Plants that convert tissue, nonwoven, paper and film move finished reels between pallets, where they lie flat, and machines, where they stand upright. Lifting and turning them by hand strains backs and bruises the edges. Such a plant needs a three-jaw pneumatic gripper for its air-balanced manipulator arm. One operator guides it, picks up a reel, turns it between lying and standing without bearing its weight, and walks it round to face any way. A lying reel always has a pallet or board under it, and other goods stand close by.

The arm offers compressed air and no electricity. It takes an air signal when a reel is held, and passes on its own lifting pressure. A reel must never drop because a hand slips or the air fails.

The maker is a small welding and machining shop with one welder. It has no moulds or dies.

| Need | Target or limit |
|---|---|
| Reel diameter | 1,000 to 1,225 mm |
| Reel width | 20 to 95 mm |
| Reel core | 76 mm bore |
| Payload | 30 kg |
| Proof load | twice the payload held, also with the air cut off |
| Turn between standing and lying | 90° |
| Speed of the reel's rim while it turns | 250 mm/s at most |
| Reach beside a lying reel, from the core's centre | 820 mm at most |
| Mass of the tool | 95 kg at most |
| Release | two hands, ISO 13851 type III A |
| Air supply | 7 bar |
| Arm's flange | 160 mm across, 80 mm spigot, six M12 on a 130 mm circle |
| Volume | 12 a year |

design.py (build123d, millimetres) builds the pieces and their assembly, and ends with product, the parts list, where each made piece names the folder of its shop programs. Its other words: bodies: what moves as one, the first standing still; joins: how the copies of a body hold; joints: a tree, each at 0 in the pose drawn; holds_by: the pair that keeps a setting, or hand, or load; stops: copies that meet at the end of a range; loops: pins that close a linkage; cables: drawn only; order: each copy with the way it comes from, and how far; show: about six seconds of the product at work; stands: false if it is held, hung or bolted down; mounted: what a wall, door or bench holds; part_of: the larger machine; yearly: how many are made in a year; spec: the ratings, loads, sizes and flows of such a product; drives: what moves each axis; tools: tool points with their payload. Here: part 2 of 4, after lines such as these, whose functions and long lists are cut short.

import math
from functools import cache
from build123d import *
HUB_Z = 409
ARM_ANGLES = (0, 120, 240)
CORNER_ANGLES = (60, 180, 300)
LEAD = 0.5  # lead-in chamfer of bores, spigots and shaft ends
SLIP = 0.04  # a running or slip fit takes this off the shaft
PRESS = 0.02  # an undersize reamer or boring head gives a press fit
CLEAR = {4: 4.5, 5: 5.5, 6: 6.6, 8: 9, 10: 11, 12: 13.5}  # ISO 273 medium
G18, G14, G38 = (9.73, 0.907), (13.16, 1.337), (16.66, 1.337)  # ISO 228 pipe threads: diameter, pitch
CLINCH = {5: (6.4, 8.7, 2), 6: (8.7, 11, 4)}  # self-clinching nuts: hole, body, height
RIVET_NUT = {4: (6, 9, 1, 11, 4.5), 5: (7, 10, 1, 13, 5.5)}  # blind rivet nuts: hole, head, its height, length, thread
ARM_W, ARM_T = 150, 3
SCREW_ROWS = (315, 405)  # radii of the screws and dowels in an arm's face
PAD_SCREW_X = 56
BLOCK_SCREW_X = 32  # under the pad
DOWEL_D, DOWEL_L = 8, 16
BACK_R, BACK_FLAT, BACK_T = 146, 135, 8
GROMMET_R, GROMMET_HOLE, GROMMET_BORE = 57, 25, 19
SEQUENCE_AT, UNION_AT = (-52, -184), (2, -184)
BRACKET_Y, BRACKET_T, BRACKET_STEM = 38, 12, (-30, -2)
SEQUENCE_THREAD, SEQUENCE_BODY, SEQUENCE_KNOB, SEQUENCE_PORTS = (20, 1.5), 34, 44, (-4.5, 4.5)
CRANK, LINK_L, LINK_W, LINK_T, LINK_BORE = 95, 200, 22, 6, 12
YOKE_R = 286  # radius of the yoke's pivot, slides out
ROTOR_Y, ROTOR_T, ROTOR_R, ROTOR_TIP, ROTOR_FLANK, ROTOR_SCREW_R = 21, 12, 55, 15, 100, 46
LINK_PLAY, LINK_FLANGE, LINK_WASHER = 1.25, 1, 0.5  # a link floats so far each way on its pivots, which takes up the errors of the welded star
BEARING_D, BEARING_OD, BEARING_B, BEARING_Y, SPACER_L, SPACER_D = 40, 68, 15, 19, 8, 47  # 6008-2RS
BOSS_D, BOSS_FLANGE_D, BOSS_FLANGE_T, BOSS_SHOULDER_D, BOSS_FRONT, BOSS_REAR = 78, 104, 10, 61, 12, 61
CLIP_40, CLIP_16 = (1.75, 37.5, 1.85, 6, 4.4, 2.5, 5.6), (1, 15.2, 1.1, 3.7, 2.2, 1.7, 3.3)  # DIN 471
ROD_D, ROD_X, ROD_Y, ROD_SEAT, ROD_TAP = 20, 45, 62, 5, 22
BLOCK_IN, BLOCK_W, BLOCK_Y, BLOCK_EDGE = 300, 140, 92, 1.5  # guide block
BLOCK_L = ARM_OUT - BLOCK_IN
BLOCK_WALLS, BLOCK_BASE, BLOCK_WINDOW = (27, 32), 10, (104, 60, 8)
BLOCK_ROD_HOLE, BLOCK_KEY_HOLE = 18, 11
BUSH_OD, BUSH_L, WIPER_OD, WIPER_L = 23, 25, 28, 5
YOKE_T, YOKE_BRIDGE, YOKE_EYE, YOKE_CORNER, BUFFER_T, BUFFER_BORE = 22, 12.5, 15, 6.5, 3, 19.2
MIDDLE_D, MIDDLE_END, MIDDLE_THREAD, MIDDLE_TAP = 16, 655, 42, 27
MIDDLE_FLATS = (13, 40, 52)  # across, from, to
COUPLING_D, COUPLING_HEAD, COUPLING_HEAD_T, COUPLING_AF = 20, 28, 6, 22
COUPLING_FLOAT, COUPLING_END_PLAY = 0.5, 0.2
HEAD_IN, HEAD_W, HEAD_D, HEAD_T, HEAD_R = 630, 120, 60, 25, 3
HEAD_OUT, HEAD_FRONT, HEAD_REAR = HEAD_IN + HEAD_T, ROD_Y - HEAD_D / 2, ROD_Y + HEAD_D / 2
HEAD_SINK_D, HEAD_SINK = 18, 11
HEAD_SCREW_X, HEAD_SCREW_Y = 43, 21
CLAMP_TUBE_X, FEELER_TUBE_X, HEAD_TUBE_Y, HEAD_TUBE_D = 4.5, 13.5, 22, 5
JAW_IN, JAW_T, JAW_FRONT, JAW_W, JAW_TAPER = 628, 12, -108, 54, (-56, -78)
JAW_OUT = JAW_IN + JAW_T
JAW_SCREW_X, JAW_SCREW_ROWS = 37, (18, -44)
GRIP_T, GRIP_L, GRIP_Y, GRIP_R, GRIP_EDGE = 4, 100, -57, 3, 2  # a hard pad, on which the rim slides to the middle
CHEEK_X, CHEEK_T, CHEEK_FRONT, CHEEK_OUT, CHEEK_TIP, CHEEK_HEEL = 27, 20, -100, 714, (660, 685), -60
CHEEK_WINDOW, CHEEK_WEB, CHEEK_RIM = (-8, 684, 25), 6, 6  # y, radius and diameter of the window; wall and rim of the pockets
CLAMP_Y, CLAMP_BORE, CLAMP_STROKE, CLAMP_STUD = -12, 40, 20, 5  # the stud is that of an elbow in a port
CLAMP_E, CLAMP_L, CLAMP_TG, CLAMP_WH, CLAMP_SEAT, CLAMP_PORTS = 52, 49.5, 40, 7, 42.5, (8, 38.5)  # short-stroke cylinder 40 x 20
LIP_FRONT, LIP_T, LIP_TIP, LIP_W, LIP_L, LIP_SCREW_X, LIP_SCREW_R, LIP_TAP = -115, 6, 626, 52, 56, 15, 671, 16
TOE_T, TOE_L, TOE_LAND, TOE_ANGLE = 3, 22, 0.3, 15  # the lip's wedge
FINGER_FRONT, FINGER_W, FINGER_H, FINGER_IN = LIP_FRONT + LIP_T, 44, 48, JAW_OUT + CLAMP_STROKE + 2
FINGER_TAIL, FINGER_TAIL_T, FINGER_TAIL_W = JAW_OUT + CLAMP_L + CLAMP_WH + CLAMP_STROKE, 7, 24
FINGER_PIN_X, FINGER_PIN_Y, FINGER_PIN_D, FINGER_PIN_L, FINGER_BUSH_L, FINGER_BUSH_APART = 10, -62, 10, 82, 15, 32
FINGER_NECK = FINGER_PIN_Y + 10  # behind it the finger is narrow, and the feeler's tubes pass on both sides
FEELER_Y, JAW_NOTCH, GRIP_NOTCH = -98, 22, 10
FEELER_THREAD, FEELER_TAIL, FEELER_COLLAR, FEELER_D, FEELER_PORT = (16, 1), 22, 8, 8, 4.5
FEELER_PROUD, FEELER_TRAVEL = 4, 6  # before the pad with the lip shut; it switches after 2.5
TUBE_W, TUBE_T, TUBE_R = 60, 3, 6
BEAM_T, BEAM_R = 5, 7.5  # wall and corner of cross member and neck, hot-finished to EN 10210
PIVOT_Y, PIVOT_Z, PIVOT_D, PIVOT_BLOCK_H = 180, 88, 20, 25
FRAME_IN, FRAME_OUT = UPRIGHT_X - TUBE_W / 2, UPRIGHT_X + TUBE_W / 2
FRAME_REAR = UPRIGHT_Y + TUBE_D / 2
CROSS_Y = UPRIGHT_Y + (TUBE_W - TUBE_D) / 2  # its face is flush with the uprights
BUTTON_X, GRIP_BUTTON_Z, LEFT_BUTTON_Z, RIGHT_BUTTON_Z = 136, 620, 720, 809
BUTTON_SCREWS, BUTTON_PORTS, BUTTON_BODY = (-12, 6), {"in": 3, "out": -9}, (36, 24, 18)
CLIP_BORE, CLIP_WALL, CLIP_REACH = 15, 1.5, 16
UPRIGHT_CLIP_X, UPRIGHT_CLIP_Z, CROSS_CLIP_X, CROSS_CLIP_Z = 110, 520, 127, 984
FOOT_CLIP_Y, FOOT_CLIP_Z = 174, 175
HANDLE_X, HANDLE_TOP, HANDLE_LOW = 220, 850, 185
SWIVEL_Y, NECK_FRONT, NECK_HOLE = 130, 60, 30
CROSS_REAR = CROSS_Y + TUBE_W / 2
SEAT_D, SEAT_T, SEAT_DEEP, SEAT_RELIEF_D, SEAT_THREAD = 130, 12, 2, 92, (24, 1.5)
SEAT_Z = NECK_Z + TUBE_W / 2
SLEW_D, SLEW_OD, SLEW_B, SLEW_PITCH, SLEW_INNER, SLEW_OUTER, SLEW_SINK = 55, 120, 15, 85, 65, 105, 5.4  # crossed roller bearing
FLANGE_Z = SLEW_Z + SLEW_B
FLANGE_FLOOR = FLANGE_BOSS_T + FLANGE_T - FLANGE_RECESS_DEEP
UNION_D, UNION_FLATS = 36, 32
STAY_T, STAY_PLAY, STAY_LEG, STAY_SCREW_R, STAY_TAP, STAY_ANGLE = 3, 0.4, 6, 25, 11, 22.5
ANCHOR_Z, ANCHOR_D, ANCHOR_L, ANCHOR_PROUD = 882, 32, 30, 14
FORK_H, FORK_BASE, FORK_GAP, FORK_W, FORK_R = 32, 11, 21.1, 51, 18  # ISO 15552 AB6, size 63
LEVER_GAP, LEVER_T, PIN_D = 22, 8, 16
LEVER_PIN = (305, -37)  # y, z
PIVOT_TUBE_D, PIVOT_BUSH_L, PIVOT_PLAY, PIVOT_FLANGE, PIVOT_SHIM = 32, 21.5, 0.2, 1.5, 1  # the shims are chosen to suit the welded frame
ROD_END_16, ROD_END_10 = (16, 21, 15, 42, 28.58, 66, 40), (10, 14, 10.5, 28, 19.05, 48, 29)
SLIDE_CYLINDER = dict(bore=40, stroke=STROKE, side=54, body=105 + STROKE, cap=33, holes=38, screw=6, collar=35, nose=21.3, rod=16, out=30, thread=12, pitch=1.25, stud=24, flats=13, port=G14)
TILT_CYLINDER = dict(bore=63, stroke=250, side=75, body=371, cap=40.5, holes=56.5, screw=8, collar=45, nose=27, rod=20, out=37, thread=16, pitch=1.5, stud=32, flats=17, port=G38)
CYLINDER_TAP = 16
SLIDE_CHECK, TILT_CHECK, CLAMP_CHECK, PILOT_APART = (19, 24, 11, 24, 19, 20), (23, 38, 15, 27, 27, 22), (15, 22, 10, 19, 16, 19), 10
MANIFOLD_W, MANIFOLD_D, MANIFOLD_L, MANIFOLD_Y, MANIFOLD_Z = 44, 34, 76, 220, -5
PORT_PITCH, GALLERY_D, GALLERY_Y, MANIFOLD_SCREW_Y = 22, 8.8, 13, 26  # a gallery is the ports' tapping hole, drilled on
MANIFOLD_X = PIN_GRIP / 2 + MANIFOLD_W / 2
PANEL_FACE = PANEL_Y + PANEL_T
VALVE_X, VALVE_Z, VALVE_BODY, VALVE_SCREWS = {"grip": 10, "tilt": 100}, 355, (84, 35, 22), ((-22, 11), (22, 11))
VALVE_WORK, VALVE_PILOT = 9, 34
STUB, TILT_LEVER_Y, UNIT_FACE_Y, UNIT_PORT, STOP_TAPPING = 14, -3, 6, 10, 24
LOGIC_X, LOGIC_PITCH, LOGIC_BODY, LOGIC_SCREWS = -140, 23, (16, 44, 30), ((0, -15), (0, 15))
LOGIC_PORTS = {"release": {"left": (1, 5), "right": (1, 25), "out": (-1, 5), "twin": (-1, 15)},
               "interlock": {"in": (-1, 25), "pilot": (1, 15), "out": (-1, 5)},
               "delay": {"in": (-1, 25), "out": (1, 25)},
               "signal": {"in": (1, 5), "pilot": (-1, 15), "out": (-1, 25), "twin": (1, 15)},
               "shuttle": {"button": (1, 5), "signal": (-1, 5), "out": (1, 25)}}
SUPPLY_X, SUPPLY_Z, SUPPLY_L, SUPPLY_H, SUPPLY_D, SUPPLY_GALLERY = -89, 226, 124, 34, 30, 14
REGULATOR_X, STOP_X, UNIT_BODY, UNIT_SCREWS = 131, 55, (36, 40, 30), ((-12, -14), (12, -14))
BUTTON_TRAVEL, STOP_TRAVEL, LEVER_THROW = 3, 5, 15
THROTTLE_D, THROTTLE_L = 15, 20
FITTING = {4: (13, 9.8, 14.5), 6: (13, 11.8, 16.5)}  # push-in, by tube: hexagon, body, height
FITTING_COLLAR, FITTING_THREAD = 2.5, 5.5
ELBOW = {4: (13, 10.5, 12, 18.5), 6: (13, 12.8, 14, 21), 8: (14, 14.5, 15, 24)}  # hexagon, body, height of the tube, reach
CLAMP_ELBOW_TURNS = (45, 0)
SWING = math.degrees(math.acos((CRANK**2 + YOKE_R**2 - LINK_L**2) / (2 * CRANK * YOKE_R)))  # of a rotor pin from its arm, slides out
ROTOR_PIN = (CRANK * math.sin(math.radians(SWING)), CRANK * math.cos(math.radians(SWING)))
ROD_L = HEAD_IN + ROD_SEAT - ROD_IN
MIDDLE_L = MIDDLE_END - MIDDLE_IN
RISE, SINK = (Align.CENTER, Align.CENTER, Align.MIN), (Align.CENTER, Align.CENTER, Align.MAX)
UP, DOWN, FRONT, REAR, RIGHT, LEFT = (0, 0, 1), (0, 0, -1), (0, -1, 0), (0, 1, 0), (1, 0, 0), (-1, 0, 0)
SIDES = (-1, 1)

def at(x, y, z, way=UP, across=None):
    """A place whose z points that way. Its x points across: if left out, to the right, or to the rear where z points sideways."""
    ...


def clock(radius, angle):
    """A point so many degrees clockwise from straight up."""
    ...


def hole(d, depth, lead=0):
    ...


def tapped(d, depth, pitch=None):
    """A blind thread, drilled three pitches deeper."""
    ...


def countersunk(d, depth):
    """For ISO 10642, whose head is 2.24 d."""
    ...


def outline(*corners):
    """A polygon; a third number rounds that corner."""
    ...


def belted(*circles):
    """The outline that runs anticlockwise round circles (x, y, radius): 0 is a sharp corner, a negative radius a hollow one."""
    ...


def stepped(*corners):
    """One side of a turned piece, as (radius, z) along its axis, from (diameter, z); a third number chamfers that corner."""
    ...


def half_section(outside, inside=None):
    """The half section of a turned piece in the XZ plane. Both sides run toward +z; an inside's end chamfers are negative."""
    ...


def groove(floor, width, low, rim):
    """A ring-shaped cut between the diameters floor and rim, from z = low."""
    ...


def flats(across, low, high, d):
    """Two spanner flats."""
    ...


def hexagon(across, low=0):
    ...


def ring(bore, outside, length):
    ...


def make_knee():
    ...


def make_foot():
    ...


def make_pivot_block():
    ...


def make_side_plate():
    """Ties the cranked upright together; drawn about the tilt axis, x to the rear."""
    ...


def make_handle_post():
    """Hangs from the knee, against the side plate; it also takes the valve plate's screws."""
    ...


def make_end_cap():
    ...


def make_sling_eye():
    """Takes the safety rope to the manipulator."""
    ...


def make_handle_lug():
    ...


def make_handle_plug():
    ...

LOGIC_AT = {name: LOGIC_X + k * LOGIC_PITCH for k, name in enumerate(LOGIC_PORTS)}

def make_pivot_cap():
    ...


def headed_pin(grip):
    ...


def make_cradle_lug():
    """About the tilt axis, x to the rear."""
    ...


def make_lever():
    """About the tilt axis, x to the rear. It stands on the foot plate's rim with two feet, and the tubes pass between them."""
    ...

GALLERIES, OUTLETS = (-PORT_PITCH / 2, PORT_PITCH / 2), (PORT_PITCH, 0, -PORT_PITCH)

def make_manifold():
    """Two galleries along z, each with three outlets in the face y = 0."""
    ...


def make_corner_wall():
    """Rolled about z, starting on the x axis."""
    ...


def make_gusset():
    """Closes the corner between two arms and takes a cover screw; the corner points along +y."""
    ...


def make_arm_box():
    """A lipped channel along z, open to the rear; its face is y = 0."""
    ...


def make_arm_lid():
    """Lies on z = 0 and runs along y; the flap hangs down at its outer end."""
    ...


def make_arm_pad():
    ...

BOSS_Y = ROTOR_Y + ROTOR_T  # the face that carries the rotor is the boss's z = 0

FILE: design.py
def make_rotor():
    """One lobe points along +y."""
    with BuildPart() as rotor:
        with BuildSketch():
            add(belted(*[c for a in ARM_ANGLES for c in ((*clock(CRANK, -a), ROTOR_TIP), (*clock(ROTOR_R + ROTOR_FLANK, -a - 60), -ROTOR_FLANK))]))
            Circle(BOSS_D / 2, mode=Mode.SUBTRACT)
            with PolarLocations(ROTOR_SCREW_R, 6):
                Circle(CLEAR[5] / 2, mode=Mode.SUBTRACT)
            with PolarLocations(CRANK, 3, 90):
                Circle(8 / 2, mode=Mode.SUBTRACT)
        extrude(amount=ROTOR_T)
    return rotor.part


def make_link():
    with BuildPart() as link:
        with BuildSketch():
            with Locations((LINK_L / 2, 0)):
                SlotCenterToCenter(LINK_L, LINK_W)
        extrude(amount=LINK_T)
        with Locations(at(0, 0, 0, DOWN), at(LINK_L, 0, 0, DOWN)):
            hole(LINK_BORE, LINK_T, LEAD)  # H7
    return link.part


def make_yoke():
    """Straddles the cylinder; the rods' axes lie on y = 0."""
    front, inner, outer = ROTOR_Y - ROD_Y, ROD_X - YOKE_EYE, ROD_X + YOKE_EYE
    throat = front + YOKE_BRIDGE + YOKE_CORNER
    with BuildPart() as yoke:
        extrude(belted((ROD_X, 0, YOKE_EYE), (inner - YOKE_CORNER, throat, -YOKE_CORNER), (YOKE_CORNER - inner, throat, -YOKE_CORNER), (-ROD_X, 0, YOKE_EYE),
                       (-inner, front + 14, 14), (inner, front + 14, 14)), amount=YOKE_T)
        with Locations(*[(side * ROD_X, 0, YOKE_T) for side in SIDES]):
            hole(ROD_D, ROD_SEAT, LEAD)
            hole(CLEAR[10], YOKE_T)
        with Locations(at(0, front, YOKE_T / 2, FRONT)):
            hole(8, YOKE_BRIDGE)
    return yoke.part


# Slides and heads


BLOCK_THREADS = ((BLOCK_SCREW_X, 8, 17), (PAD_SCREW_X, 5, 15))  # x, thread, depth


def block_window():
    with BuildSketch(Plane.XZ.offset(ROD_Y - ARM_T)) as window:
        with Locations((0, (BLOCK_L + BLOCK_WALLS[0] - BLOCK_WALLS[1]) / 2)):
            RectangleRounded(*BLOCK_WINDOW)
    return window.sketch


def make_guide_block():
    """Two walls on a base; the rods' axes lie on y = 0, the cylinder's face on z = 0."""
    front, rear, half = ARM_T - ROD_Y, BLOCK_Y - ROD_Y, BLOCK_W / 2
    with BuildPart() as block:
        extrude(outline((half, rear), (-half, rear), (-half, front + BLOCK_EDGE), (BLOCK_EDGE - half, front), (half - BLOCK_EDGE, front), (half, front + BLOCK_EDGE)), amount=BLOCK_L)
        with Locations((0, front + BLOCK_BASE, BLOCK_WALLS[0])):
            Box(BLOCK_W, BLOCK_Y, BLOCK_L - sum(BLOCK_WALLS), align=(Align.CENTER, Align.MIN, Align.MIN), mode=Mode.SUBTRACT)
        extrude(block_window(), amount=BLOCK_BASE, dir=REAR, mode=Mode.SUBTRACT)
        with Locations((0, 0, BLOCK_L)):
            hole(BLOCK_ROD_HOLE, BLOCK_WALLS[1], LEAD)
            with GridLocations(2 * ROD_X, 0, 2, 1):
                hole(BUSH_OD, BLOCK_L)  # H7
                hole(WIPER_OD, WIPER_L, LEAD)
            with GridLocations(SLIDE_CYLINDER["holes"], SLIDE_CYLINDER["holes"], 2, 2):
                hole(BLOCK_KEY_HOLE, BLOCK_WALLS[1])  # a straight key reaches the cylinder's screws
        with Locations(at(0, 0, 0, DOWN)):
            hole(SLIDE_CYLINDER["collar"] + 0.1, BLOCK_WALLS[0], LEAD)  # ISO 15552, size 40
            with GridLocations(2 * ROD_X, 0, 2, 1):
                hole(BUSH_OD, 1, LEAD)
            with GridLocations(SLIDE_CYLINDER["holes"], SLIDE_CYLINDER["holes"], 2, 2):
                hole(CLEAR[6], BLOCK_WALLS[0])
        with Locations(*[at(0, front, r - BLOCK_IN, FRONT) for r in SCREW_ROWS]):
            hole(DOWEL_D - PRESS, DOWEL_L - ARM_T, LEAD)
            hole(DOWEL_D - 0.2, DOWEL_L)
            for x, d, depth in BLOCK_THREADS:
                with GridLocations(2 * x, 0, 2, 1):
                    tapped(d, depth)
    return block.part


ROD_OUTSIDE = stepped((ROD_D - SLIP, 0, 1), (ROD_D - SLIP, ROD_L, 1))  # f7


def make_guide_rod():
    with BuildPart() as rod:
        revolve(half_section(ROD_OUTSIDE), Axis.Z)
        with Locations(at(0, 0, 0, DOWN), at(0, 0, ROD_L)):
            tapped(10, ROD_TAP)
    return rod.part


def make_buffer():
    """Stretched onto the rod."""
    return ring(BUFFER_BORE, 2 * YOKE_EYE, BUFFER_T)


MIDDLE_SHOULDER, MIDDLE_RELIEF = MIDDLE_L - MIDDLE_THREAD, (9.4, 4)
MIDDLE_OUTSIDE = stepped((MIDDLE_D, 0, 0.3), (MIDDLE_D, MIDDLE_SHOULDER, LEAD), (12, MIDDLE_SHOULDER), (12, MIDDLE_L, 1.2))


def make_middle_rod():
    """Screws onto the piston rod, M12 x 1.25; its M12 stud sets the head's place in the stroke."""
    with BuildPart() as rod:
        revolve(half_section(MIDDLE_OUTSIDE), Axis.Z)
        revolve(groove(*MIDDLE_RELIEF, MIDDLE_SHOULDER, MIDDLE_D), Axis.Z, mode=Mode.SUBTRACT)
        with Locations(at(0, 0, 0, DOWN)):
            tapped(12, MIDDLE_TAP, SLIDE_CYLINDER["pitch"])
        flats(*MIDDLE_FLATS, MIDDLE_D)
    return rod.part


COUPLING_L = HEAD_T + COUPLING_END_PLAY
COUPLING_OUTSIDE = stepped((COUPLING_D, -COUPLING_L, LEAD), (COUPLING_D, 0), (COUPLING_HEAD, 0), (COUPLING_HEAD, COUPLING_HEAD_T, LEAD))


def make_coupling():
    """Floats in the head plate, so that the guide rods alone lead the head."""
    with BuildPart() as bush:
        revolve(half_section(COUPLING_OUTSIDE), Axis.Z)
        with Locations((0, 0, COUPLING_HEAD_T)):
            hole(12, COUPLING_L + COUPLING_HEAD_T)
        flats(COUPLING_AF, 0, COUPLING_HEAD_T, COUPLING_HEAD)
    return bush.part


HEAD_TUBES = [(side * x, HEAD_TUBE_Y) for x in (CLAMP_TUBE_X, FEELER_TUBE_X) for side in SIDES]


def make_head_plate():
    with BuildPart() as plate:
        with BuildSketch():
            RectangleRounded(HEAD_W, HEAD_D, HEAD_R)
        extrude(amount=HEAD_T)
        with Locations((0, 0, HEAD_T)):
            hole(COUPLING_D + 2 * COUPLING_FLOAT, HEAD_T, LEAD)
            with GridLocations(2 * ROD_X, 0, 2, 1):
                hole(CLEAR[10], HEAD_T)
                hole(HEAD_SINK_D, HEAD_SINK)
            with GridLocations(2 * HEAD_SCREW_X, 2 * HEAD_SCREW_Y, 2, 2):
                hole(CLEAR[8], HEAD_T)
        with Locations(*[at(x, y, z, way) for x, y in HEAD_TUBES for z, way in ((0, DOWN), (HEAD_T, UP))]):
            hole(HEAD_TUBE_D, HEAD_T, LEAD)
        with Locations(*[at(side * ROD_X, 0, 0, DOWN) for side in SIDES]):
            hole(ROD_D, ROD_SEAT, LEAD)
    return plate.part


def cheek_side():
    """A cheek seen from the side, before its seat is cut: y, and the height above the jaw's back."""
    tip, top = [r - JAW_OUT for r in CHEEK_TIP], CHEEK_OUT - JAW_OUT
    return outline((HEAD_REAR, 0), (HEAD_REAR, top, 12), (HEAD_FRONT - 10, top, 30), (CHEEK_FRONT, tip[1], 3), (CHEEK_FRONT, tip[0], 3), (CHEEK_HEEL, 0, 6))


CHEEK_THREADS = (([(HEAD_SCREW_X - CHEEK_X, ROD_Y + side * HEAD_SCREW_Y, HEAD_OUT - JAW_OUT) for side in SIDES], 8, 19), ([(JAW_SCREW_X - CHEEK_X, y, 0) for y in JAW_SCREW_ROWS], 6, 16))


def cheek_pockets():
    """In the inner face, each with its depth: one over the jaw, one over the head plate."""
    top, front, rear = CHEEK_OUT - JAW_OUT - CHEEK_RIM, HEAD_FRONT - CHEEK_RIM, HEAD_REAR - CHEEK_RIM
    return [(outline((front - 2, 23, 7), (front - 2, top - 1, 7), (CHEEK_FRONT + 14, 41, 7), (CHEEK_FRONT + 14, 23, 7)), CHEEK_T - CHEEK_WEB),
            (outline((rear, 43, 7), (rear, top, 7), (front + 12, top, 7), (front + 12, 43, 7)), HEAD_W / 2 - CHEEK_X - CHEEK_WEB)]


def make_right_cheek():
    """Its inner face is x = 0; it hooks over the head plate's front edge."""
    wide, (y, r, window), pockets = HEAD_W / 2 - CHEEK_X, CHEEK_WINDOW, cheek_pockets()
    corner = (Align.MIN, Align.MIN, Align.MIN)
    with BuildPart() as cheek:
        extrude(Plane.YZ * cheek_side(), amount=wide, dir=RIGHT)
        with Locations((0, HEAD_FRONT, 0)):
            Box(wide, HEAD_D, HEAD_OUT - JAW_OUT, align=corner, mode=Mode.SUBTRACT)
        with Locations((CHEEK_T, CHEEK_FRONT, 0)):
            Box(wide, HEAD_FRONT - CHEEK_FRONT, CHEEK_OUT - JAW_OUT, align=corner, mode=Mode.SUBTRACT)
        for pocket, deep in pockets:
            extrude(Plane.YZ * pocket, amount=deep, dir=RIGHT, mode=Mode.SUBTRACT)
        with Locations(at(CHEEK_T, y, r - JAW_OUT, RIGHT)):
            hole(window, CHEEK_T)
        for places, d, depth in CHEEK_THREADS:
            with Locations(*[at(*place, DOWN) for place in places]):
                tapped(d, depth)
    return cheek.part


def make_left_cheek():
    with BuildPart() as cheek:
        add(make_right_cheek())
        mirror(about=Plane.YZ, mode=Mode.REPLACE)
    return cheek.part


FINGER_PIN_OUTSIDE = stepped((FINGER_PIN_D - SLIP, 0, 1), (FINGER_PIN_D - SLIP, FINGER_PIN_L, 1))  # ground to run in wrapped bushes
FINGER_PIN_HOLE = FINGER_PIN_D - SLIP - 2 * PRESS


def make_finger_pin():
    with BuildPart() as pin:
        revolve(half_section(FINGER_PIN_OUTSIDE), Axis.Z)
    return pin.part


def make_jaw():
    """Carries the pad on z = 0 and the clamp on its back; the feeler passes through its notch."""
    wide = CHEEK_X + CHEEK_T
    right = [(JAW_NOTCH / 2, FEELER_Y + JAW_NOTCH / 2, 10), (JAW_NOTCH / 2, JAW_FRONT, 2), (JAW_W / 2, JAW_FRONT, 2), (JAW_W / 2, JAW_TAPER[1], 10), (wide, JAW_TAPER[0], 6), (wide, HEAD_FRONT, 2)]
    with BuildPart() as jaw:
        extrude(outline(*right, *[(-x, y, r) for x, y, r in right[::-1]]), amount=JAW_T)
        with Locations(*[at(side * JAW_SCREW_X, y, 0, DOWN) for side in SIDES for y in JAW_SCREW_ROWS]):
            countersunk(6, JAW_T)
        with Locations(*[(side * FINGER_PIN_X, FINGER_PIN_Y, JAW_T) for side in SIDES]):
            hole(FINGER_PIN_HOLE, JAW_T, LEAD)
        with Locations((0, CLAMP_Y, JAW_T)):
            with GridLocations(CLAMP_TG, CLAMP_TG, 2, 2):
                hole(5, JAW_T)
    return jaw.part


def make_jaw_pad():
    """Its face is z = 0; the chamfer leads it over the rim."""
    right = [(GRIP_NOTCH / 2, FEELER_Y - GRIP_Y + GRIP_NOTCH / 2, 4.5), (GRIP_NOTCH / 2, -GRIP_L / 2, GRIP_R), (JAW_W / 2, -GRIP_L / 2, GRIP_R), (JAW_W / 2, GRIP_L / 2, GRIP_R)]
    with BuildPart() as pad:
        extrude(outline(*right, *[(-x, y, r) for x, y, r in right[::-1]]), amount=GRIP_T)
        chamfer(pad.edges().group_by(Axis.Z)[0], GRIP_EDGE)
    return pad.part


def finger_side():
    """The finger seen from the side: y, and the height above its seat."""
    tail, heel, end = FINGER_TAIL - FINGER_IN, FINGER_PIN_Y + 14, CLAMP_Y + 12
    return outline((FINGER_FRONT, 0), (heel, 0, 2), (heel + 10, tail, 10), (end, tail), (end, tail + FINGER_TAIL_T, 2), (heel + 6, tail + FINGER_TAIL_T, 8),
                   (heel - 2, FINGER_H, 9), (FINGER_PIN_Y - 12, FINGER_H, 12), (FINGER_FRONT, LIP_TIP + LIP_L - FINGER_IN))


def make_finger():
    """Runs on the jaw's two pins and carries lip and feeler; the bushes start at z = 0."""
    high = FINGER_TAIL + FINGER_TAIL_T - FINGER_IN
    with BuildPart() as finger:
        extrude(Plane.YZ * finger_side(), amount=FINGER_W / 2, both=True)
        with Locations(*[(side * (FINGER_TAIL_W + FINGER_W) / 2, FINGER_NECK, 0) for side in SIDES]):
            Box(FINGER_W, -FINGER_FRONT, high, align=(Align.CENTER, Align.MIN, Align.MIN), mode=Mode.SUBTRACT)
        with Locations(*[at(side * FINGER_PIN_X, FINGER_PIN_Y, 0, DOWN) for side in SIDES]):
            hole(LINK_BORE, FINGER_H, LEAD)  # H7
        with Locations(at(0, FEELER_Y, 0, DOWN)):
            hole(FEELER_THREAD[0], FINGER_H)
        with Locations(*[at(side * LIP_SCREW_X, FINGER_FRONT, LIP_SCREW_R - FINGER_IN, FRONT) for side in SIDES]):
            tapped(6, LIP_TAP)
        with Locations((0, CLAMP_Y, high)):
            hole(CLEAR[8], FINGER_TAIL_T)
    return finger.part


TOE_RAMP = (TOE_T - TOE_LAND) / math.tan(math.radians(TOE_ANGLE))


def lip_face():
    with BuildSketch() as flat:
        RectangleRounded(LIP_W, LIP_L, 2, align=(Align.CENTER, Align.MIN))
    return flat.sketch


def make_lip():
    """Its toe slides on the pallet, wedges the reel up by 3 mm and ends 18 mm under the rim. The tip is y = 0, the sole z = LIP_T."""
    step = LIP_T - TOE_T
    with BuildPart() as lip:
        extrude(lip_face(), amount=LIP_T)
        extrude(Plane.YZ * outline((0, 0), (TOE_L, 0), (TOE_L, step), (TOE_RAMP, step), (0, LIP_T - TOE_LAND)), amount=LIP_W / 2, both=True, mode=Mode.SUBTRACT)
        with Locations(*[(side * LIP_SCREW_X, LIP_SCREW_R - LIP_TIP, LIP_T) for side in SIDES]):
            countersunk(6, LIP_T)
    return lip.part


# Bought pieces

CAP_HEAD = {4: (7, 3), 5: (8.5, 4), 6: (10, 5), 8: (13, 6), 10: (16, 8), 12: (18, 10)}  # ISO 4762: diameter, key
BUTTON_HEAD = {5: (9.5, 2.75, 3), 8: (14, 4.4, 5)}  # ISO 7380: diameter, height, key
SUNK_KEY = {5: 3, 6: 4, 8: 5}  # ISO 10642
THIN_NUT = {10: (16, 5), 12: (18, 6), 16: (24, 8)}  # ISO 4035: across flats, height
LOCK_NUT = {4: (7, 3.2, 5), 10: (16, 8.4, 11.4)}  # ISO 10511: across flats, height of the hexagon, height in all
WASHER = {10: (10.5, 20, 2), 12: (13, 24, 2.5)}  # ISO 7089


def socket_screw(side, key, deep):
    with BuildPart() as screw:
        revolve(half_section(side), Axis.Z)
        extrude(hexagon(key, side[-1][1]), amount=-deep, mode=Mode.SUBTRACT)
    return screw.part


def make_cap_screw(d, length):
    head, key = CAP_HEAD[d]
    return socket_screw(stepped((d, -length, 0.6), (d, 0), (head, 0), (head, d, 0.1 * d)), key, 0.55 * d)


def make_button_screw(d, length):
    head, high, key = BUTTON_HEAD[d]
    return socket_screw(stepped((d, -length, 0.6), (d, 0), (head, 0), (head, 0.15 * high), (0.9 * head, 0.4 * high), (0.45 * head, high)), key, 0.6 * high)


def make_sunk_screw(d, length):
    return socket_screw(stepped((d, -length, 0.6), (d, -0.62 * d), (2.24 * d, 0)), SUNK_KEY[d], 0.4 * d)


def make_set_screw(d, length):
    return socket_screw(stepped((d, -length, 0.6), (d, 0)), d / 2, 0.65 * d)


def make_shoulder_screw():
    """ISO 7379, 10 x 10 with M8."""
    return socket_screw(stepped((8, -13, 0.75), (8, -2.8), (6.25, -2.8), (6.25, 0), (10 - SLIP / 2, 0, 0.3), (10 - SLIP / 2, 10), (16, 10), (16, 17, 0.6)), 5, 4.2)


def make_screw_plug():
    """G1/8, with a bonded seal under its collar."""
    return socket_screw(stepped((G18[0], -FITTING_THREAD, 0.5), (G18[0], 0), (14, 0), (14, 3, 0.5)), 5, 5)


def make_nut(d, across, high):
    with BuildPart() as nut:
        extrude(hexagon(across), amount=high)
        revolve(half_section(stepped((1.16 * across, 0, 0.08 * across), (1.16 * across, high, 0.08 * across))), Axis.Z, mode=Mode.INTERSECT)
        Cylinder(d / 2, high, align=RISE, mode=Mode.SUBTRACT)
    return nut.part


def make_lock_nut(d):
    across, high, top = LOCK_NUT[d]
    with BuildPart() as nut:
        add(make_nut(d, across, high))
        revolve(half_section(stepped((0.94 * across, high), (0.8 * across, top)), stepped((d, high), (d, top))), Axis.Z)
    return nut.part


def make_clinch_nut(d):
    shank, body, high = CLINCH[d]
    with BuildPart() as nut:
        revolve(half_section(stepped((shank, -0.9), (shank, 0), (body, 0), (body, high)), stepped((d, -0.9), (d, high))), Axis.Z)
    return nut.part


def make_rivet_nut(d):
    """The fold that grips behind the wall is left out"""
    body, head, high, length, thread = RIVET_NUT[d]
    low = high - length
    with BuildPart() as nut:
        revolve(half_section(stepped((body, low, 0.4), (body, 0), (head, 0), (head, high)), stepped((d, low), (d, low + thread), (d + 0.6, low + thread), (d + 0.6, high))), Axis.Z)
    return nut.part


def make_dowel(d, length):
    with BuildPart() as pin:
        revolve(half_section(stepped((d, 0, 0.1 * d), (d, length, 0.1 * d))), Axis.Z)
    return pin.part


def make_bush(bore, outside, length):
    """Wrapped composite bush, sold 0.04 to 0.08 oversize for an H7 seat; its sizes are those as pressed in."""
    with BuildPart() as bush:
        revolve(half_section(stepped((outside, 0, 0.3), (outside, length, 0.3)), stepped((bore + SLIP, 0, -0.2), (bore + SLIP, length, -0.2))), Axis.Z)
    return bush.part


def make_flanged_bush(bore, outside, length, flange):
    wall = (outside - bore) / 2
    with BuildPart() as bush:
        revolve(half_section(stepped((outside, wall - length, 0.3), (outside, 0), (flange, 0), (flange, wall)), stepped((bore + SLIP, wall - length), (bore + SLIP, wall, -0.6 * wall))), Axis.Z)
    return bush.part


def make_wiper():
    """Its case is sold oversize and its lip undersize; the sizes are those as fitted."""
    with BuildPart() as wiper:
        revolve(half_section(stepped((WIPER_OD, 0), (WIPER_OD, WIPER_L), (ROD_D + 4, WIPER_L), (ROD_D + 1.5, WIPER_L + 2)), stepped((ROD_D + 2, 0), (ROD_D + 2, WIPER_L - 1), (ROD_D - SLIP, WIPER_L + 1), (ROD_D - SLIP, WIPER_L + 2))), Axis.Z)
    return wiper.part


def make_grommet(d, bore, panel):
    rim = d + 5
    with BuildPart() as grommet:
        revolve(half_section(stepped((rim, -panel - 2, 0.8), (rim, -panel), (d, -panel), (d, 0), (rim, 0), (rim, 2, 0.8)), stepped((bore, -panel - 2, -0.6), (bore, 2, -0.6))), Axis.Z)
    return grommet.part


def make_cable_bush():
    """Pushed in from one side; the ribs that grip in the hole are left out"""
    with BuildPart() as grommet:
        revolve(half_section(stepped((GROMMET_HOLE, -BACK_T - 1, 0.8), (GROMMET_HOLE, 0), (GROMMET_HOLE + 5, 0), (GROMMET_HOLE + 5, 2, 0.8)), stepped((GROMMET_BORE, -BACK_T - 1, -1), (GROMMET_BORE, 2, -1))), Axis.Z)
    return grommet.part


def make_shaft_circlip(thick, floor, _, lug, wide, plier, gap):
    inner, across = floor / 2, gap / 2 + plier
    with BuildPart() as clip:
        with BuildSketch():
            with Locations((0, 0.2 * wide)):
                Circle(inner + 0.8 * wide)
            with Locations((0, -0.6 * inner)):
                Rectangle(gap + 4 * plier, inner + lug, align=(Align.CENTER, Align.MAX))
            Circle(inner + lug, mode=Mode.INTERSECT)
            Circle(inner, mode=Mode.SUBTRACT)
            Rectangle(gap, inner + 2 * lug, align=(Align.CENTER, Align.MAX), mode=Mode.SUBTRACT)
            with Locations(*[(side * across, -math.sqrt((inner + lug - plier) ** 2 - across**2)) for side in SIDES]):
                Circle(plier / 2, mode=Mode.SUBTRACT)
        extrude(amount=thick)
    return clip.part


def make_bore_circlip(thick, floor, _, lug, wide, plier, gap):
    outer, across = floor / 2, gap / 2 + plier
    with BuildPart() as clip:
        with BuildSketch():
            Circle(outer + wide)
            with Locations((0, -0.2 * wide)):
                Circle(outer - 0.8 * wide, mode=Mode.SUBTRACT)
            with Locations((0, -outer)):
                Rectangle(gap + 4 * plier, 2 * lug + 1)
            Circle(outer, mode=Mode.INTERSECT)
            Rectangle(gap, 2 * outer, align=(Align.CENTER, Align.MAX), mode=Mode.SUBTRACT)
            with Locations(*[(side * across, lug - outer - 1.5) for side in SIDES]):
                Circle(plier / 2, mode=Mode.SUBTRACT)
        extrude(amount=thick)
    return clip.part


def race(d, width, ridge):
    """The side where a bearing's rings meet; the rolling row is drawn as a ridge on the inner ring"""
    return [(d, width / 2 - ridge), (d + 2 * ridge, width / 2), (d, width / 2 + ridge)]


def make_bearing_inner():
    with BuildPart() as inner:
        revolve(half_section(stepped((49, 0), *race(49, BEARING_B, 4), (49, BEARING_B)), stepped((BEARING_D, 0, -1), (BEARING_D, BEARING_B, -1))), Axis.Z)
    return inner.part


def make_bearing_outer():
    seal = [(59, 0), (59, 0.5), (49.2, 0.5)]
    with BuildPart() as outer:
        revolve(half_section(stepped((BEARING_OD, 0, 1), (BEARING_OD, BEARING_B, 1)), stepped(*seal, *race(49.2, BEARING_B, 4), *[(d, BEARING_B - z) for d, z in seal[::-1]])), Axis.Z)
    return outer.part


def make_slew_inner():
    with BuildPart() as inner:
        revolve(half_section(stepped((SLEW_PITCH - 0.2, 0), *race(SLEW_PITCH - 0.2, SLEW_B, 4.2), (SLEW_PITCH - 0.2, SLEW_B)), stepped((SLEW_D, 0, -0.75), (SLEW_D, SLEW_B, -0.75))), Axis.Z)
        with Locations((0, 0, SLEW_B)):
            with PolarLocations(SLEW_INNER / 2, 8):
                hole(5, SLEW_B)
    return inner.part


def make_slew_outer():
    with BuildPart() as outer:
        revolve(half_section(stepped((SLEW_OD, 0, 0.75), (SLEW_OD, SLEW_B, 0.75)), stepped((SLEW_PITCH, 0), *race(SLEW_PITCH, SLEW_B, 4.2), (SLEW_PITCH, SLEW_B))), Axis.Z)
        with Locations((0, 0, SLEW_B)):
            with PolarLocations(SLEW_OUTER / 2, 8):
                hole(CLEAR[5], SLEW_B)
                hole(9.5, SLEW_SINK)
    return outer.part


def make_rod_end(d, _, eye_w, eye, ball, length, thread):
    """The bore runs along y, the stud points to -z."""
    with BuildPart() as body:
        Cylinder(eye / 2, eye_w, rotation=(90, 0, 0))
        fillet(body.edges().filter_by(GeomType.CIRCLE), 0.15 * eye_w)
        revolve(half_section(stepped((d, -length, 1), (d, thread - length), (1.1 * d, -(ball + eye) / 4))), Axis.Z)
        Sphere(ball / 2 + 0.03, mode=Mode.SUBTRACT)
    return body.part


def make_rod_end_ball(d, wide, _eye_w, _eye, ball, *_):
    with BuildPart() as body:
        Sphere(ball / 2)
        Box(2 * ball, wide, 2 * ball, mode=Mode.INTERSECT)
        Cylinder(d / 2, wide, rotation=(90, 0, 0), mode=Mode.SUBTRACT)
    return body.part


def cylinder_ports(c):
    """Front and rear port, along the axis."""
    return -c["cap"] / 2, c["cap"] / 2 - c["body"]


def make_cylinder(c):
    """ISO 15552: the front face is z = 0, the rod points to +z, the ports face +y."""
    side, cap, length = c["side"], c["cap"], c["body"]
    with BuildPart() as body:
        with Locations(*[(0, 0, z) for z in cylinder_ports(c)]):
            Box(side, side, cap)
        fillet(body.edges().filter_by(Axis.Z), 0.1 * side)
        with BuildSketch(Plane.XY.offset(-cap)):
            RectangleRounded(side - 3, side - 3, 0.12 * side)
            with PolarLocations(side / 2 - 1.5, 4):
                Rectangle(6, 5.2, mode=Mode.SUBTRACT)  # sensor slots
            Circle(c["bore"] / 2, mode=Mode.SUBTRACT)
        extrude(amount=2 * cap - length)
        Cylinder(c["collar"] / 2, c["nose"], align=RISE)
        with Locations((0, 0, -length)):
            Cylinder(c["collar"] / 2, 4, align=SINK)
        with Locations((0, 0, c["nose"])):
            hole(c["rod"] + 0.1, c["nose"] + cap)
        with Locations(at(0, 0, 0), at(0, 0, -length, DOWN)):
            with GridLocations(c["holes"], c["holes"], 2, 2):
                hole(c["screw"], CYLINDER_TAP)
        with Locations(*[at(0, side / 2, z, REAR) for z in cylinder_ports(c)]):
            hole(c["port"][0], 10)
            with Locations((0.3 * side, 0)):
                hole(5, 1.5)  # cushion screw
    return body.part


def make_piston_rod(c):
    """Drawn in."""
    low = c["cap"] - c["body"]
    with BuildPart() as rod:
        revolve(half_section(stepped((c["bore"] - 0.1, low), (c["bore"] - 0.1, -c["cap"] - c["stroke"]), (c["rod"], -c["cap"] - c["stroke"]), (c["rod"], c["out"]),
                                (c["thread"], c["out"]), (c["thread"], c["out"] + c["stud"], 1))), Axis.Z)
        flats(c["flats"], c["out"] - 7, c["out"], c["rod"])
    return rod.part


def make_fork():
    """ISO 15552 rear clevis for a rod end; the pin runs along y."""
    side = TILT_CYLINDER["side"]
    with BuildPart() as fork:
        with BuildSketch():
            RectangleRounded(side, side, 0.1 * side)
        extrude(amount=FORK_BASE)
        extrude(Plane.XZ * belted((0, FORK_H, FORK_R), (-20, FORK_BASE, 0), (20, FORK_BASE, 0)), amount=FORK_W / 2, both=True)
        Box(40, FORK_GAP, FORK_H + FORK_R, align=RISE, mode=Mode.SUBTRACT)
        with Locations(at(0, FORK_W / 2, FORK_H, REAR)):
            hole(PIN_D, FORK_W)
        with Locations(at(0, 0, 0, DOWN)):
            hole(TILT_CYLINDER["collar"] + 0.1, 4.5)
            with GridLocations(TILT_CYLINDER["holes"], TILT_CYLINDER["holes"], 2, 2):
                hole(CLEAR[8], FORK_BASE)
    return fork.part


def make_clevis_pin():
    return headed_pin(FORK_W)


def make_clamp_cylinder():
    """The rear face is z = 0, the ports face +y."""
    with BuildPart() as body:
        with BuildSketch():
            RectangleRounded(CLAMP_E, CLAMP_E, 4)
        extrude(amount=CLAMP_L)
        with Locations((0, 0, 5)):
            Cylinder(CLAMP_BORE / 2, 8 + CLAMP_STROKE, align=RISE, mode=Mode.SUBTRACT)
        with Locations((0, 0, CLAMP_L)):
            hole(16.1, CLAMP_L - CLAMP_STROKE)
            with GridLocations(CLAMP_TG, CLAMP_TG, 2, 2):
                hole(CLEAR[5], CLAMP_L)
                hole(9, CLAMP_L - CLAMP_SEAT)
        with Locations(*[at(0, CLAMP_E / 2, z, REAR) for z in CLAMP_PORTS]):
            hole(G18[0], CLAMP_STUD + 0.5)
    return body.part


def make_clamp_rod():
    """Drawn in."""
    top = CLAMP_L + CLAMP_WH
    with BuildPart() as rod:
        revolve(half_section(stepped((CLAMP_BORE - 0.1, 5), (CLAMP_BORE - 0.1, 13), (16, 13), (16, top, LEAD))), Axis.Z)
        flats(14, top - 5, top, 16)
        with Locations((0, 0, top)):
            hole(8, 13)
    return rod.part


def push_in(tube, length):
    """A push-in socket with its release collar, standing on the present places."""
    Cylinder(tube / 2 + 2.2, length - FITTING_COLLAR, align=RISE)
    Cylinder(tube / 2 + 1.5, length, align=RISE)
    with Locations((0, 0, length)):
        hole(tube + 0.2, min(length - 2, 12))


def make_fitting(tube):
    across, body, high = FITTING[tube]
    with BuildPart() as fitting:
        revolve(half_section(stepped((G18[0], -FITTING_THREAD, 0.5), (G18[0], 0), (body, 0), (body, high, 0.6), (tube + 3.5, high), (tube + 3.5, high + FITTING_COLLAR))), Axis.Z)
        extrude(hexagon(across), amount=5)
        with Locations((0, 0, high + FITTING_COLLAR)):
            hole(tube + 0.2, high)
            hole(tube - 1.5, high + FITTING_COLLAR + FITTING_THREAD)
    return fitting.part


def make_elbow(tube, thread, deep):
    """The tube enters from +x."""
    across, body, high, reach = ELBOW[tube]
    with BuildPart() as elbow:
        revolve(half_section(stepped((thread, -deep, 0.5), (thread, 0), (across - 1, 0), (across - 1, 4.5), (body, 4.5), (body, high + body / 2, 1.5))), Axis.Z)
        extrude(hexagon(across), amount=4)
        with Locations(at(0, 0, high, RIGHT)):
            push_in(tube, reach)
            Cylinder(tube / 2 - 0.75, reach, align=RISE, mode=Mode.SUBTRACT)
        with Locations((0, 0, high)):
            hole(tube - 2, high + deep)
    return elbow.part


def banjo(port, tube, pilots, body, high, inlet, reach, pilot, pilot_reach):
    """Screws into a port at z = 0: the tube enters from -x, and the 4 mm sockets point to +x."""
    with BuildPart() as valve:
        revolve(half_section(stepped((port[0], -7, 0.8), (port[0], 0), (body - 3, 0), (body - 3, 4), (body, 4), (body, high, 1))), Axis.Z)
        extrude(hexagon(body - 2), amount=3.5)
        with Locations(at(0, 0, inlet, LEFT)):
            push_in(tube, reach)
        with Locations(*[at(0, y, pilot, RIGHT) for y in pilots]):
            push_in(4, pilot_reach)
        with Locations(at(0, 0, -7, DOWN)):
            hole(5, 7 + inlet)
    return valve.part


def make_slide_tee():
    """In a slide cylinder's rear port; its branch pilots the check valve in the front port."""
    return banjo(G14, 6, [0], *SLIDE_CHECK)


def make_slide_check_valve():
    """Throttle screw and bleed button are on top."""
    with BuildPart() as valve:
        add(make_slide_tee())
        with Locations((0, 0, SLIDE_CHECK[1])):
            Cylinder(4, 3, align=RISE)
    return valve.part


def make_tilt_check_valve():
    """It has a pilot port and a tapping for the other valve's. Throttle screw and bleed button stand out at +y and -y, clear of the upright."""
    body, _, inlet = TILT_CHECK[:3]
    with BuildPart() as valve:
        add(banjo(G38, 6, [side * PILOT_APART / 2 for side in SIDES], *TILT_CHECK))
        for way, d in ((REAR, 10), (FRONT, 7)):
            with Locations(at(0, 0, inlet + 6, way)):
                Cylinder(d / 2, body / 2 + 7, align=RISE)
    return valve.part

def make_clamp_check_valve():
    """Its bleed button is on top."""
    with BuildPart() as valve:
        add(banjo(G18, 4, [0], *CLAMP_CHECK))
        with Locations((0, 0, CLAMP_CHECK[1])):
            Cylinder(3, 3, align=RISE)
    return valve.part


def make_closing_throttle():
    """Screws into the manifold; its needle faces +y."""
    with BuildPart() as valve:
        revolve(half_section(stepped((G18[0], -FITTING_THREAD, 0.5), (G18[0], 0), (THROTTLE_D - 1, 0), (THROTTLE_D - 1, 6), (THROTTLE_D, 6), (THROTTLE_D, THROTTLE_L, 1))), Axis.Z)
        extrude(hexagon(THROTTLE_D), amount=5)
        with Locations(at(0, 0, THROTTLE_L - 7, REAR)):
            Cylinder(4, THROTTLE_D + 3, align=RISE)
        with Locations((0, 0, THROTTLE_L)):
            push_in(6, STUB)
        with Locations(at(0, 0, -FITTING_THREAD, DOWN)):
            hole(4.5, FITTING_THREAD + THROTTLE_L + STUB)
    return valve.part


def valve_body(size, screws, sockets):
    """A valve that lies on z = 0; sockets are (tube, x, edge, height), in its edge at +y (1) or -y (-1)."""
    with BuildPart() as body:
        Box(*size, align=RISE)
        fillet(body.edges().filter_by(Axis.Z), 2)
        for tube, x, edge, high in sockets:
            with Locations(at(x, edge * size[1] / 2, high, (0, edge, 0))):
                push_in(tube, STUB)
        with Locations(*[(x, y, size[2]) for x, y in screws]):
            hole(CLEAR[4], size[2])
    return body.part


def spool_valve(*pilots):
    """Working ports and 4 mm sockets at +y; supply and two silencers at -y."""
    middle = VALVE_BODY[2] / 2
    with BuildPart() as valve:
        add(valve_body(VALVE_BODY, VALVE_SCREWS, [(6, 0, -1, middle), *[(6, side * VALVE_WORK, 1, middle) for side in SIDES], *[(4, x, 1, middle) for x in pilots]]))
        with Locations(*[at(side * 2 * VALVE_WORK, -VALVE_BODY[1] / 2, middle, FRONT) for side in SIDES]):
            Cone(5.5, 4, 12, align=RISE)
    return valve.part


def make_grip_valve():
    """Each pilot has an override button on top."""
    with BuildPart() as valve:
        add(spool_valve(-VALVE_PILOT, VALVE_PILOT))
        with Locations(*[(side * VALVE_PILOT, 0, VALVE_BODY[2]) for side in SIDES]):
            Cylinder(4, 2, align=RISE)
    return valve.part


def make_logic_valve(name, knob=False):
    with BuildPart() as valve:
        add(valve_body(LOGIC_BODY, LOGIC_SCREWS, [(4, 0, edge, high) for edge, high in LOGIC_PORTS[name].values()]))
        if knob:
            with Locations((0, 0, LOGIC_BODY[2])):
                Cylinder(6, 10, align=RISE)
    return valve.part


LEVER_PIVOT = VALVE_BODY[2] + 5


def make_tilt_valve():
    with BuildPart() as valve:
        add(spool_valve())
        with Locations((0, TILT_LEVER_Y, VALVE_BODY[2])):
            Cone(13, 9, 12, align=RISE)  # boot
        with Locations((0, TILT_LEVER_Y, LEVER_PIVOT)):
            Sphere(5.05, mode=Mode.SUBTRACT)
            Cone(3.3, 6.3, 10, align=RISE, mode=Mode.SUBTRACT)
    return valve.part


def make_tilt_lever():
    with BuildPart() as lever:
        Sphere(5)
        Cylinder(6 / 2, 50, align=RISE)
        with Locations((0, 0, 54)):
            Sphere(11)
    return lever.part


UNIT_SOCKETS = [(8, side * UNIT_PORT, 1, UNIT_BODY[2] / 2) for side in SIDES]


def make_regulator():
    """Inlet at -x, outlet at +x."""
    _, high, deep = UNIT_BODY
    with BuildPart() as unit:
        add(valve_body(UNIT_BODY, UNIT_SCREWS, UNIT_SOCKETS))
        with Locations(at(0, -high / 2, deep / 2 + 1, FRONT)):
            Cylinder(10, 12, align=RISE)
            with Locations((0, 0, 12)):
                Cone(13, 12, 22, align=RISE)  # locking knob
        with Locations((0, UNIT_FACE_Y, deep)):
            hole(G18[0], 11)
    return unit.part


def make_gauge():
    with BuildPart() as gauge:
        revolve(half_section(stepped((G18[0], -8, 0.5), (G18[0], 0), (13, 0), (13, 8), (37, 8, 2), (37, 28), (39, 28), (39, 34, 0.9))), Axis.Z)
        Box(14, 14, 8, align=RISE)
        with Locations((0, 0, 34)):
            hole(32, 5)
        with Locations((0, 0, 29.5)):
            hole(34, 0.5)  # the bezel holds the dial's rim
    return gauge.part


def make_gauge_dial():
    with BuildPart() as dial:
        with BuildSketch(Plane.XY.offset(29)):
            Circle(16.9)
            with PolarLocations(14, 11, -45, 270, endpoint=True):
                Rectangle(3, 0.6, mode=Mode.SUBTRACT)  # the scale
        extrude(amount=0.5)
        extrude(Plane.XY.offset(29.5) * outline((-2.5, -3.5), (-0.5, -4.5), (5.5, 11)), amount=1, dir=UP)  # the pointer at 6 bar
    return dial.part


def make_stop_valve():
    """Inlet at -x, outlet at +x; the socket between them is a tapping of the inlet."""
    with BuildPart() as unit:
        add(valve_body(UNIT_BODY, UNIT_SCREWS, [*UNIT_SOCKETS, (6, 0, 1, STOP_TAPPING)]))
        with Locations((0, UNIT_FACE_Y, UNIT_BODY[2])):
            Cylinder(11, 10, align=RISE)
            with Locations((0, 0, 10)):
                hole(12.1, 10 + STOP_TRAVEL)
    return unit.part


def make_stop_button():
    with BuildPart() as button:
        revolve(half_section(stepped((12, 0), (12, 16), (32, 16), (32, 21), (26, 25), (12, 27))), Axis.Z)
    return button.part


def make_button_valve():
    """Its button stands at +x, its sockets at +y; it can lie on either face."""
    wide, _, deep = BUTTON_BODY
    with BuildPart() as valve:
        add(valve_body(BUTTON_BODY, [(x, 0) for x in BUTTON_SCREWS], [(4, x, 1, deep / 2) for x in BUTTON_PORTS.values()]))
        with Locations(at(wide / 2, 0, deep / 2, RIGHT)):
            hole(6.1, 6 + BUTTON_TRAVEL)
    return valve.part


def make_push_button():
    with BuildPart() as button:
        revolve(half_section(stepped((6, -6), (6, 4), (12, 4), (12, 15, 1.5))), Axis.Z)
    return button.part


SEQUENCE_STEM = stepped((12, SEQUENCE_BODY - 14), (12, SEQUENCE_BODY - 8), (8, SEQUENCE_BODY - 8), (8, SEQUENCE_KNOB - 7))  # the knob's, shut in by its collar


def make_sequence_valve():
    """Cartridge valve with two push-in ports in its threaded tail."""
    d = SEQUENCE_THREAD[0]
    with BuildPart() as valve:
        revolve(half_section(stepped((d, -BRACKET_T - 2, 1), (d, 0), (d + 2, 0), (d + 2, SEQUENCE_BODY, 1))), Axis.Z)
        extrude(hexagon(24), amount=6)
        revolve(half_section(SEQUENCE_STEM), Axis.Z, mode=Mode.SUBTRACT)
        with Locations(*[at(0, y, -BRACKET_T - 2, DOWN) for y in SEQUENCE_PORTS]):
            hole(4.2, 12)
    return valve.part


def make_sequence_knob():
    """It stays 4 behind the face of the hub cover."""
    with BuildPart() as knob:
        revolve(half_section(SEQUENCE_STEM + stepped((28, SEQUENCE_KNOB - 7, 1), (28, SEQUENCE_KNOB, 2))), Axis.Z)
        with Locations((0, 0, SEQUENCE_KNOB)):
            hole(9, 2)
    return knob.part


def make_feeler_valve():
    """Cartridge valve with two push-in ports in its threaded tail."""
    d = FEELER_THREAD[0]
    with BuildPart() as valve:
        revolve(half_section(stepped((d, -FEELER_TAIL, 0.6), (d, FEELER_COLLAR, 1))), Axis.Z)
        extrude(hexagon(18), amount=5)
        with Locations((0, 0, FEELER_COLLAR)):
            hole(FEELER_D + 0.1, FEELER_COLLAR + FEELER_TRAVEL)
        with Locations(*[at(side * FEELER_PORT, 0, -FEELER_TAIL, DOWN) for side in SIDES]):
            hole(4.2, 12)
    return valve.part


def make_feeler_head():
    """With the lip open it lies 16 behind the pad's face."""
    tip = FINGER_IN - CLAMP_STROKE - (JAW_IN - GRIP_T) + FEELER_PROUD
    with BuildPart() as head:
        revolve(half_section(stepped((FEELER_D, 0), (FEELER_D, tip, 1.5))), Axis.Z)
    return head.part


UNION_PORTS = {"supply": (8, 0, -4.5), "signal": (4, -4.5, 6), "lift": (4, 4.5, 6)}  # tube, x, y


def make_union_rotor():
    """Screws into the swivel plate, whose underside is z = 0."""
    floor = SEAT_T - SEAT_DEEP - 1
    with BuildPart() as rotor:
        revolve(half_section(stepped((SEAT_THREAD[0], 0, 1), (SEAT_THREAD[0], floor), (24.5, floor), (24.5, floor + 8), (20, floor + 8), *[(d, z + floor + 8) for d, z in race(20, 30, 2)], (20, floor + 36))), Axis.Z)
        extrude(hexagon(27, floor), amount=7)
        for tube, x, y in UNION_PORTS.values():
            with Locations(at(x, y, 0, DOWN)):
                hole(tube + 0.2, 14)
    return rotor.part


def make_union_stator():
    low, floor = SEAT_T - SEAT_DEEP + 7.5, FLANGE_Z + FLANGE_FLOOR - SEAT_Z
    with BuildPart() as stator:
        revolve(half_section(stepped((UNION_D, low, 1), (UNION_D, floor + 18, 1))), Axis.Z)
        revolve(half_section(stepped((20.2, low), *[(d, z + low - 0.5) for d, z in race(20.2, 30, 2)], (20.2, low + 29))), Axis.Z, mode=Mode.SUBTRACT)
        flats(UNION_FLATS, floor - 2, floor + 18, UNION_D)
        with Locations((0, 0, floor + 18)):
            with PolarLocations(9.5, 3, 90):
                hole(G18[0], 8)  # the host's three lines
    return stator.part


def make_tube_clip():
    """The screw stands at the origin, the loop at +x; the tubes run along y."""
    outer = CLIP_BORE / 2 + CLIP_WALL
    with BuildPart() as clip:
        with BuildSketch(Plane.XZ):
            with Locations((CLIP_REACH, outer)):
                Circle(outer)
            with Locations((-6, 0)):
                Rectangle(CLIP_REACH + 6, 2 * CLIP_WALL, align=(Align.MIN, Align.MIN))
            with Locations((CLIP_REACH, outer)):
                Circle(CLIP_BORE / 2, mode=Mode.SUBTRACT)
        extrude(amount=6, both=True)
        with Locations((0, 0, 2 * CLIP_WALL)):
            hole(CLEAR[5], 2 * CLIP_WALL)
    return clip.part


def make_neck_plug():
    inside = TUBE_W - 2 * BEAM_T + 0.08  # its ribs grip
    with BuildPart() as plug:
        with BuildSketch():
            RectangleRounded(TUBE_W, TUBE_W, BEAM_R)
        extrude(amount=5)
        fillet(plug.edges().group_by(Axis.Z)[-1], 2)
        with BuildSketch():
            RectangleRounded(inside, inside, BEAM_R - BEAM_T)
            RectangleRounded(inside - 4, inside - 4, 1, mode=Mode.SUBTRACT)
        extrude(amount=-17)
    return plug.part


# Places

HUB = Pos(0, 0, HUB_Z)
ARMS = [HUB * Rot(0, a, 0) for a in ARM_ANGLES]
CORNERS = [HUB * Rot(0, a, 0) for a in CORNER_ANGLES]
ROTOR = HUB * Rot(0, SWING, 0) * at(0, BOSS_Y, 0, FRONT)
LINK_PINS = (ROTOR_PIN, (0, YOKE_R))
SWIVEL = HUB * Pos(0, SWIVEL_Y, 0)
TILT_WAY = Vector(0, LEVER_PIN[0] - CROSS_Y, LEVER_PIN[1] - ANCHOR_Z).normalized()
TILT = HUB * at(0, CROSS_Y, ANCHOR_Z, TILT_WAY, Vector(RIGHT).cross(TILT_WAY))  # z along the tilt cylinder, y to the right
TILT_PINS = ((CROSS_Y, ANCHOR_Z), LEVER_PIN)
HANDLE_Y = FRAME_REAR - ROD_END_10[1] / 2
HANDLE_ENDS = ((HANDLE_TOP, DOWN), (HANDLE_LOW, UP))  # each with the way to the handle's middle
BUTTONS = [HUB * at(side * BUTTON_X, FRAME_REAR + RIVET_NUT[4][2], z, REAR, (side, 0, 0)) for side, z in ((-1, GRIP_BUTTON_Z), (-1, LEFT_BUTTON_Z), (1, RIGHT_BUTTON_Z))]
BUTTON_VALVES = [place if place.position.X > 0 else place * at(0, 0, BUTTON_BODY[2], DOWN) for place in BUTTONS]  # sockets down
ON_BUTTON = at(BUTTON_BODY[0] / 2, 0, BUTTON_BODY[2] / 2, RIGHT)
VALVES = {name: HUB * at(x, PANEL_FACE, VALVE_Z, REAR, LEFT) for name, x in VALVE_X.items()}
LOGIC = {name: HUB * at(x, PANEL_FACE, VALVE_Z, REAR, LEFT) for name, x in LOGIC_AT.items()}
SUPPLY, REGULATOR, STOP = [HUB * at(x, PANEL_FACE, SUPPLY_Z, REAR, LEFT) for x in (SUPPLY_X, REGULATOR_X, STOP_X)]
SUPPLY_INLET = SUPPLY * at(-SUPPLY_L / 2, 0, SUPPLY_D / 2, LEFT)
MANIFOLDS = {side: HUB * Pos(side * MANIFOLD_X, MANIFOLD_Y, MANIFOLD_Z) for side in SIDES}  # left: clamps, right: slides
CLIP_NUT = RIVET_NUT[5][2]  # on a thin wall a clip sits on its nut's head
FOOT_CLIPS = [HUB * at(side * (FRAME_IN - CLIP_NUT), FOOT_CLIP_Y, FOOT_CLIP_Z, (-side, 0, 0)) for side in SIDES]
REAR_CLIPS = [HUB * at(side * x, y, z, REAR, (side, 0, 0)) for x, y, z in ((UPRIGHT_CLIP_X, FRAME_REAR + CLIP_NUT, UPRIGHT_CLIP_Z), (CROSS_CLIP_X, CROSS_REAR, CROSS_CLIP_Z)) for side in SIDES]
STAY = SWIVEL * Rot(0, 0, STAY_ANGLE) * Pos(0, 0, FLANGE_Z + FLANGE_FLOOR)
SEQUENCE = HUB * at(SEQUENCE_AT[0], BRACKET_Y, SEQUENCE_AT[1], FRONT)
BRACKET_ELBOW, BRACKET_FITTING = HUB * at(UNION_AT[0], BRACKET_Y, UNION_AT[1], FRONT, LEFT), HUB * at(UNION_AT[0], BRACKET_Y + BRACKET_T, UNION_AT[1], REAR)
FEELERS = [arm * at(0, FEELER_Y, FINGER_IN, DOWN) for arm in ARMS]
LINES = {"close": (1, 0), "open": (1, 1), "unclamp": (-1, 0), "clamp": (-1, 1)}  # each with its manifold and gallery
CLAMP_ELBOWS = [at(0, CLAMP_Y + CLAMP_E / 2, JAW_OUT + z, REAR, (clock(1, turn)[0], 0, clock(1, turn)[1])) for z, turn in zip(CLAMP_PORTS, CLAMP_ELBOW_TURNS)]


def gallery(line, way, across=None):
    """The port at the upper or lower end of a manifold's gallery."""
    side, k = LINES[line]
    return MANIFOLDS[side] * at(GALLERIES[k], GALLERY_Y, way[2] * MANIFOLD_L / 2, way, across)


def banjos(c):
    """In a cylinder's front and rear port, with the 4 mm sockets facing each other."""
    return [at(0, c["side"] / 2, z, REAR, way) for z, way in zip(cylinder_ports(c), (DOWN, UP))]


def square(side):
    return [(x * side / 2, y * side / 2) for x in SIDES for y in SIDES]


def circle(radius, count):
    return [clock(radius, 90 - 360 * k / count) for k in range(count)]


if __name__ == "__main__":
    knee, foot, pivot_block, side_plate, end_cap, sling_eye = make_knee(), make_foot(), make_pivot_block(), make_side_plate(), make_end_cap(), make_sling_eye()
    handle_post, handle_lug, handle_plug, pivot_cap = make_handle_post(), make_handle_lug(), make_handle_plug(), make_pivot_cap()
    cradle_lug, lever, manifold, corner_wall, gusset = make_cradle_lug(), make_lever(), make_manifold(), make_corner_wall(), make_gusset()
    arm_box, arm_lid, arm_pad, link, yoke, buffer = make_arm_box(), make_arm_lid(), make_arm_pad(), make_link(), make_yoke(), make_buffer()
    guide_block, guide_rod, middle_rod, coupling, head_plate = make_guide_block(), make_guide_rod(), make_middle_rod(), make_coupling(), make_head_plate()
    left_cheek, right_cheek, jaw, jaw_pad, finger, lip = make_left_cheek(), make_right_cheek(), make_jaw(), make_jaw_pad(), make_finger(), make_lip()
    cap, button, sunk = cache(make_cap_screw), cache(make_button_screw), cache(make_sunk_screw)
    thin_nut = {d: make_nut(d, *size) for d, size in THIN_NUT.items()}
    washer = {d: ring(*size) for d, size in WASHER.items()}
    fitting = {d: make_fitting(d) for d in FITTING}
    rod_end, rod_end_ball = make_rod_end(*ROD_END_16), make_rod_end_ball(*ROD_END_16)
    handle_end, handle_ball = make_rod_end(*ROD_END_10), make_rod_end_ball(*ROD_END_10)
    slide_cylinder, slide_piston, clamp_cylinder, clamp_piston = make_cylinder(SLIDE_CYLINDER), make_piston_rod(SLIDE_CYLINDER), make_clamp_cylinder(), make_clamp_rod()
    slide_check, slide_tee, tilt_check, clamp_elbow = make_slide_check_valve(), make_slide_tee(), make_tilt_check_valve(), make_elbow(4, G18[0], CLAMP_STUD)
    feeler_valve, feeler_head = make_feeler_valve(), make_feeler_head()
    bearing_inner, bearing_outer, guide_bush, finger_bush = make_bearing_inner(), make_bearing_outer(), make_bush(ROD_D, BUSH_OD, BUSH_L), make_bush(FINGER_PIN_D, LINK_BORE, FINGER_BUSH_L)
    pivot_bush, link_bush, link_washer = make_flanged_bush(PIVOT_D, BUSH_OD, PIVOT_BUSH_L, 30), make_flanged_bush(10, LINK_BORE, LINK_T + LINK_FLANGE, 18), ring(10.2, 18, LINK_WASHER)
    dowel, finger_pin, pin_circlip, wiper = make_dowel(DOWEL_D, DOWEL_L), make_finger_pin(), make_shaft_circlip(*CLIP_16), make_wiper()
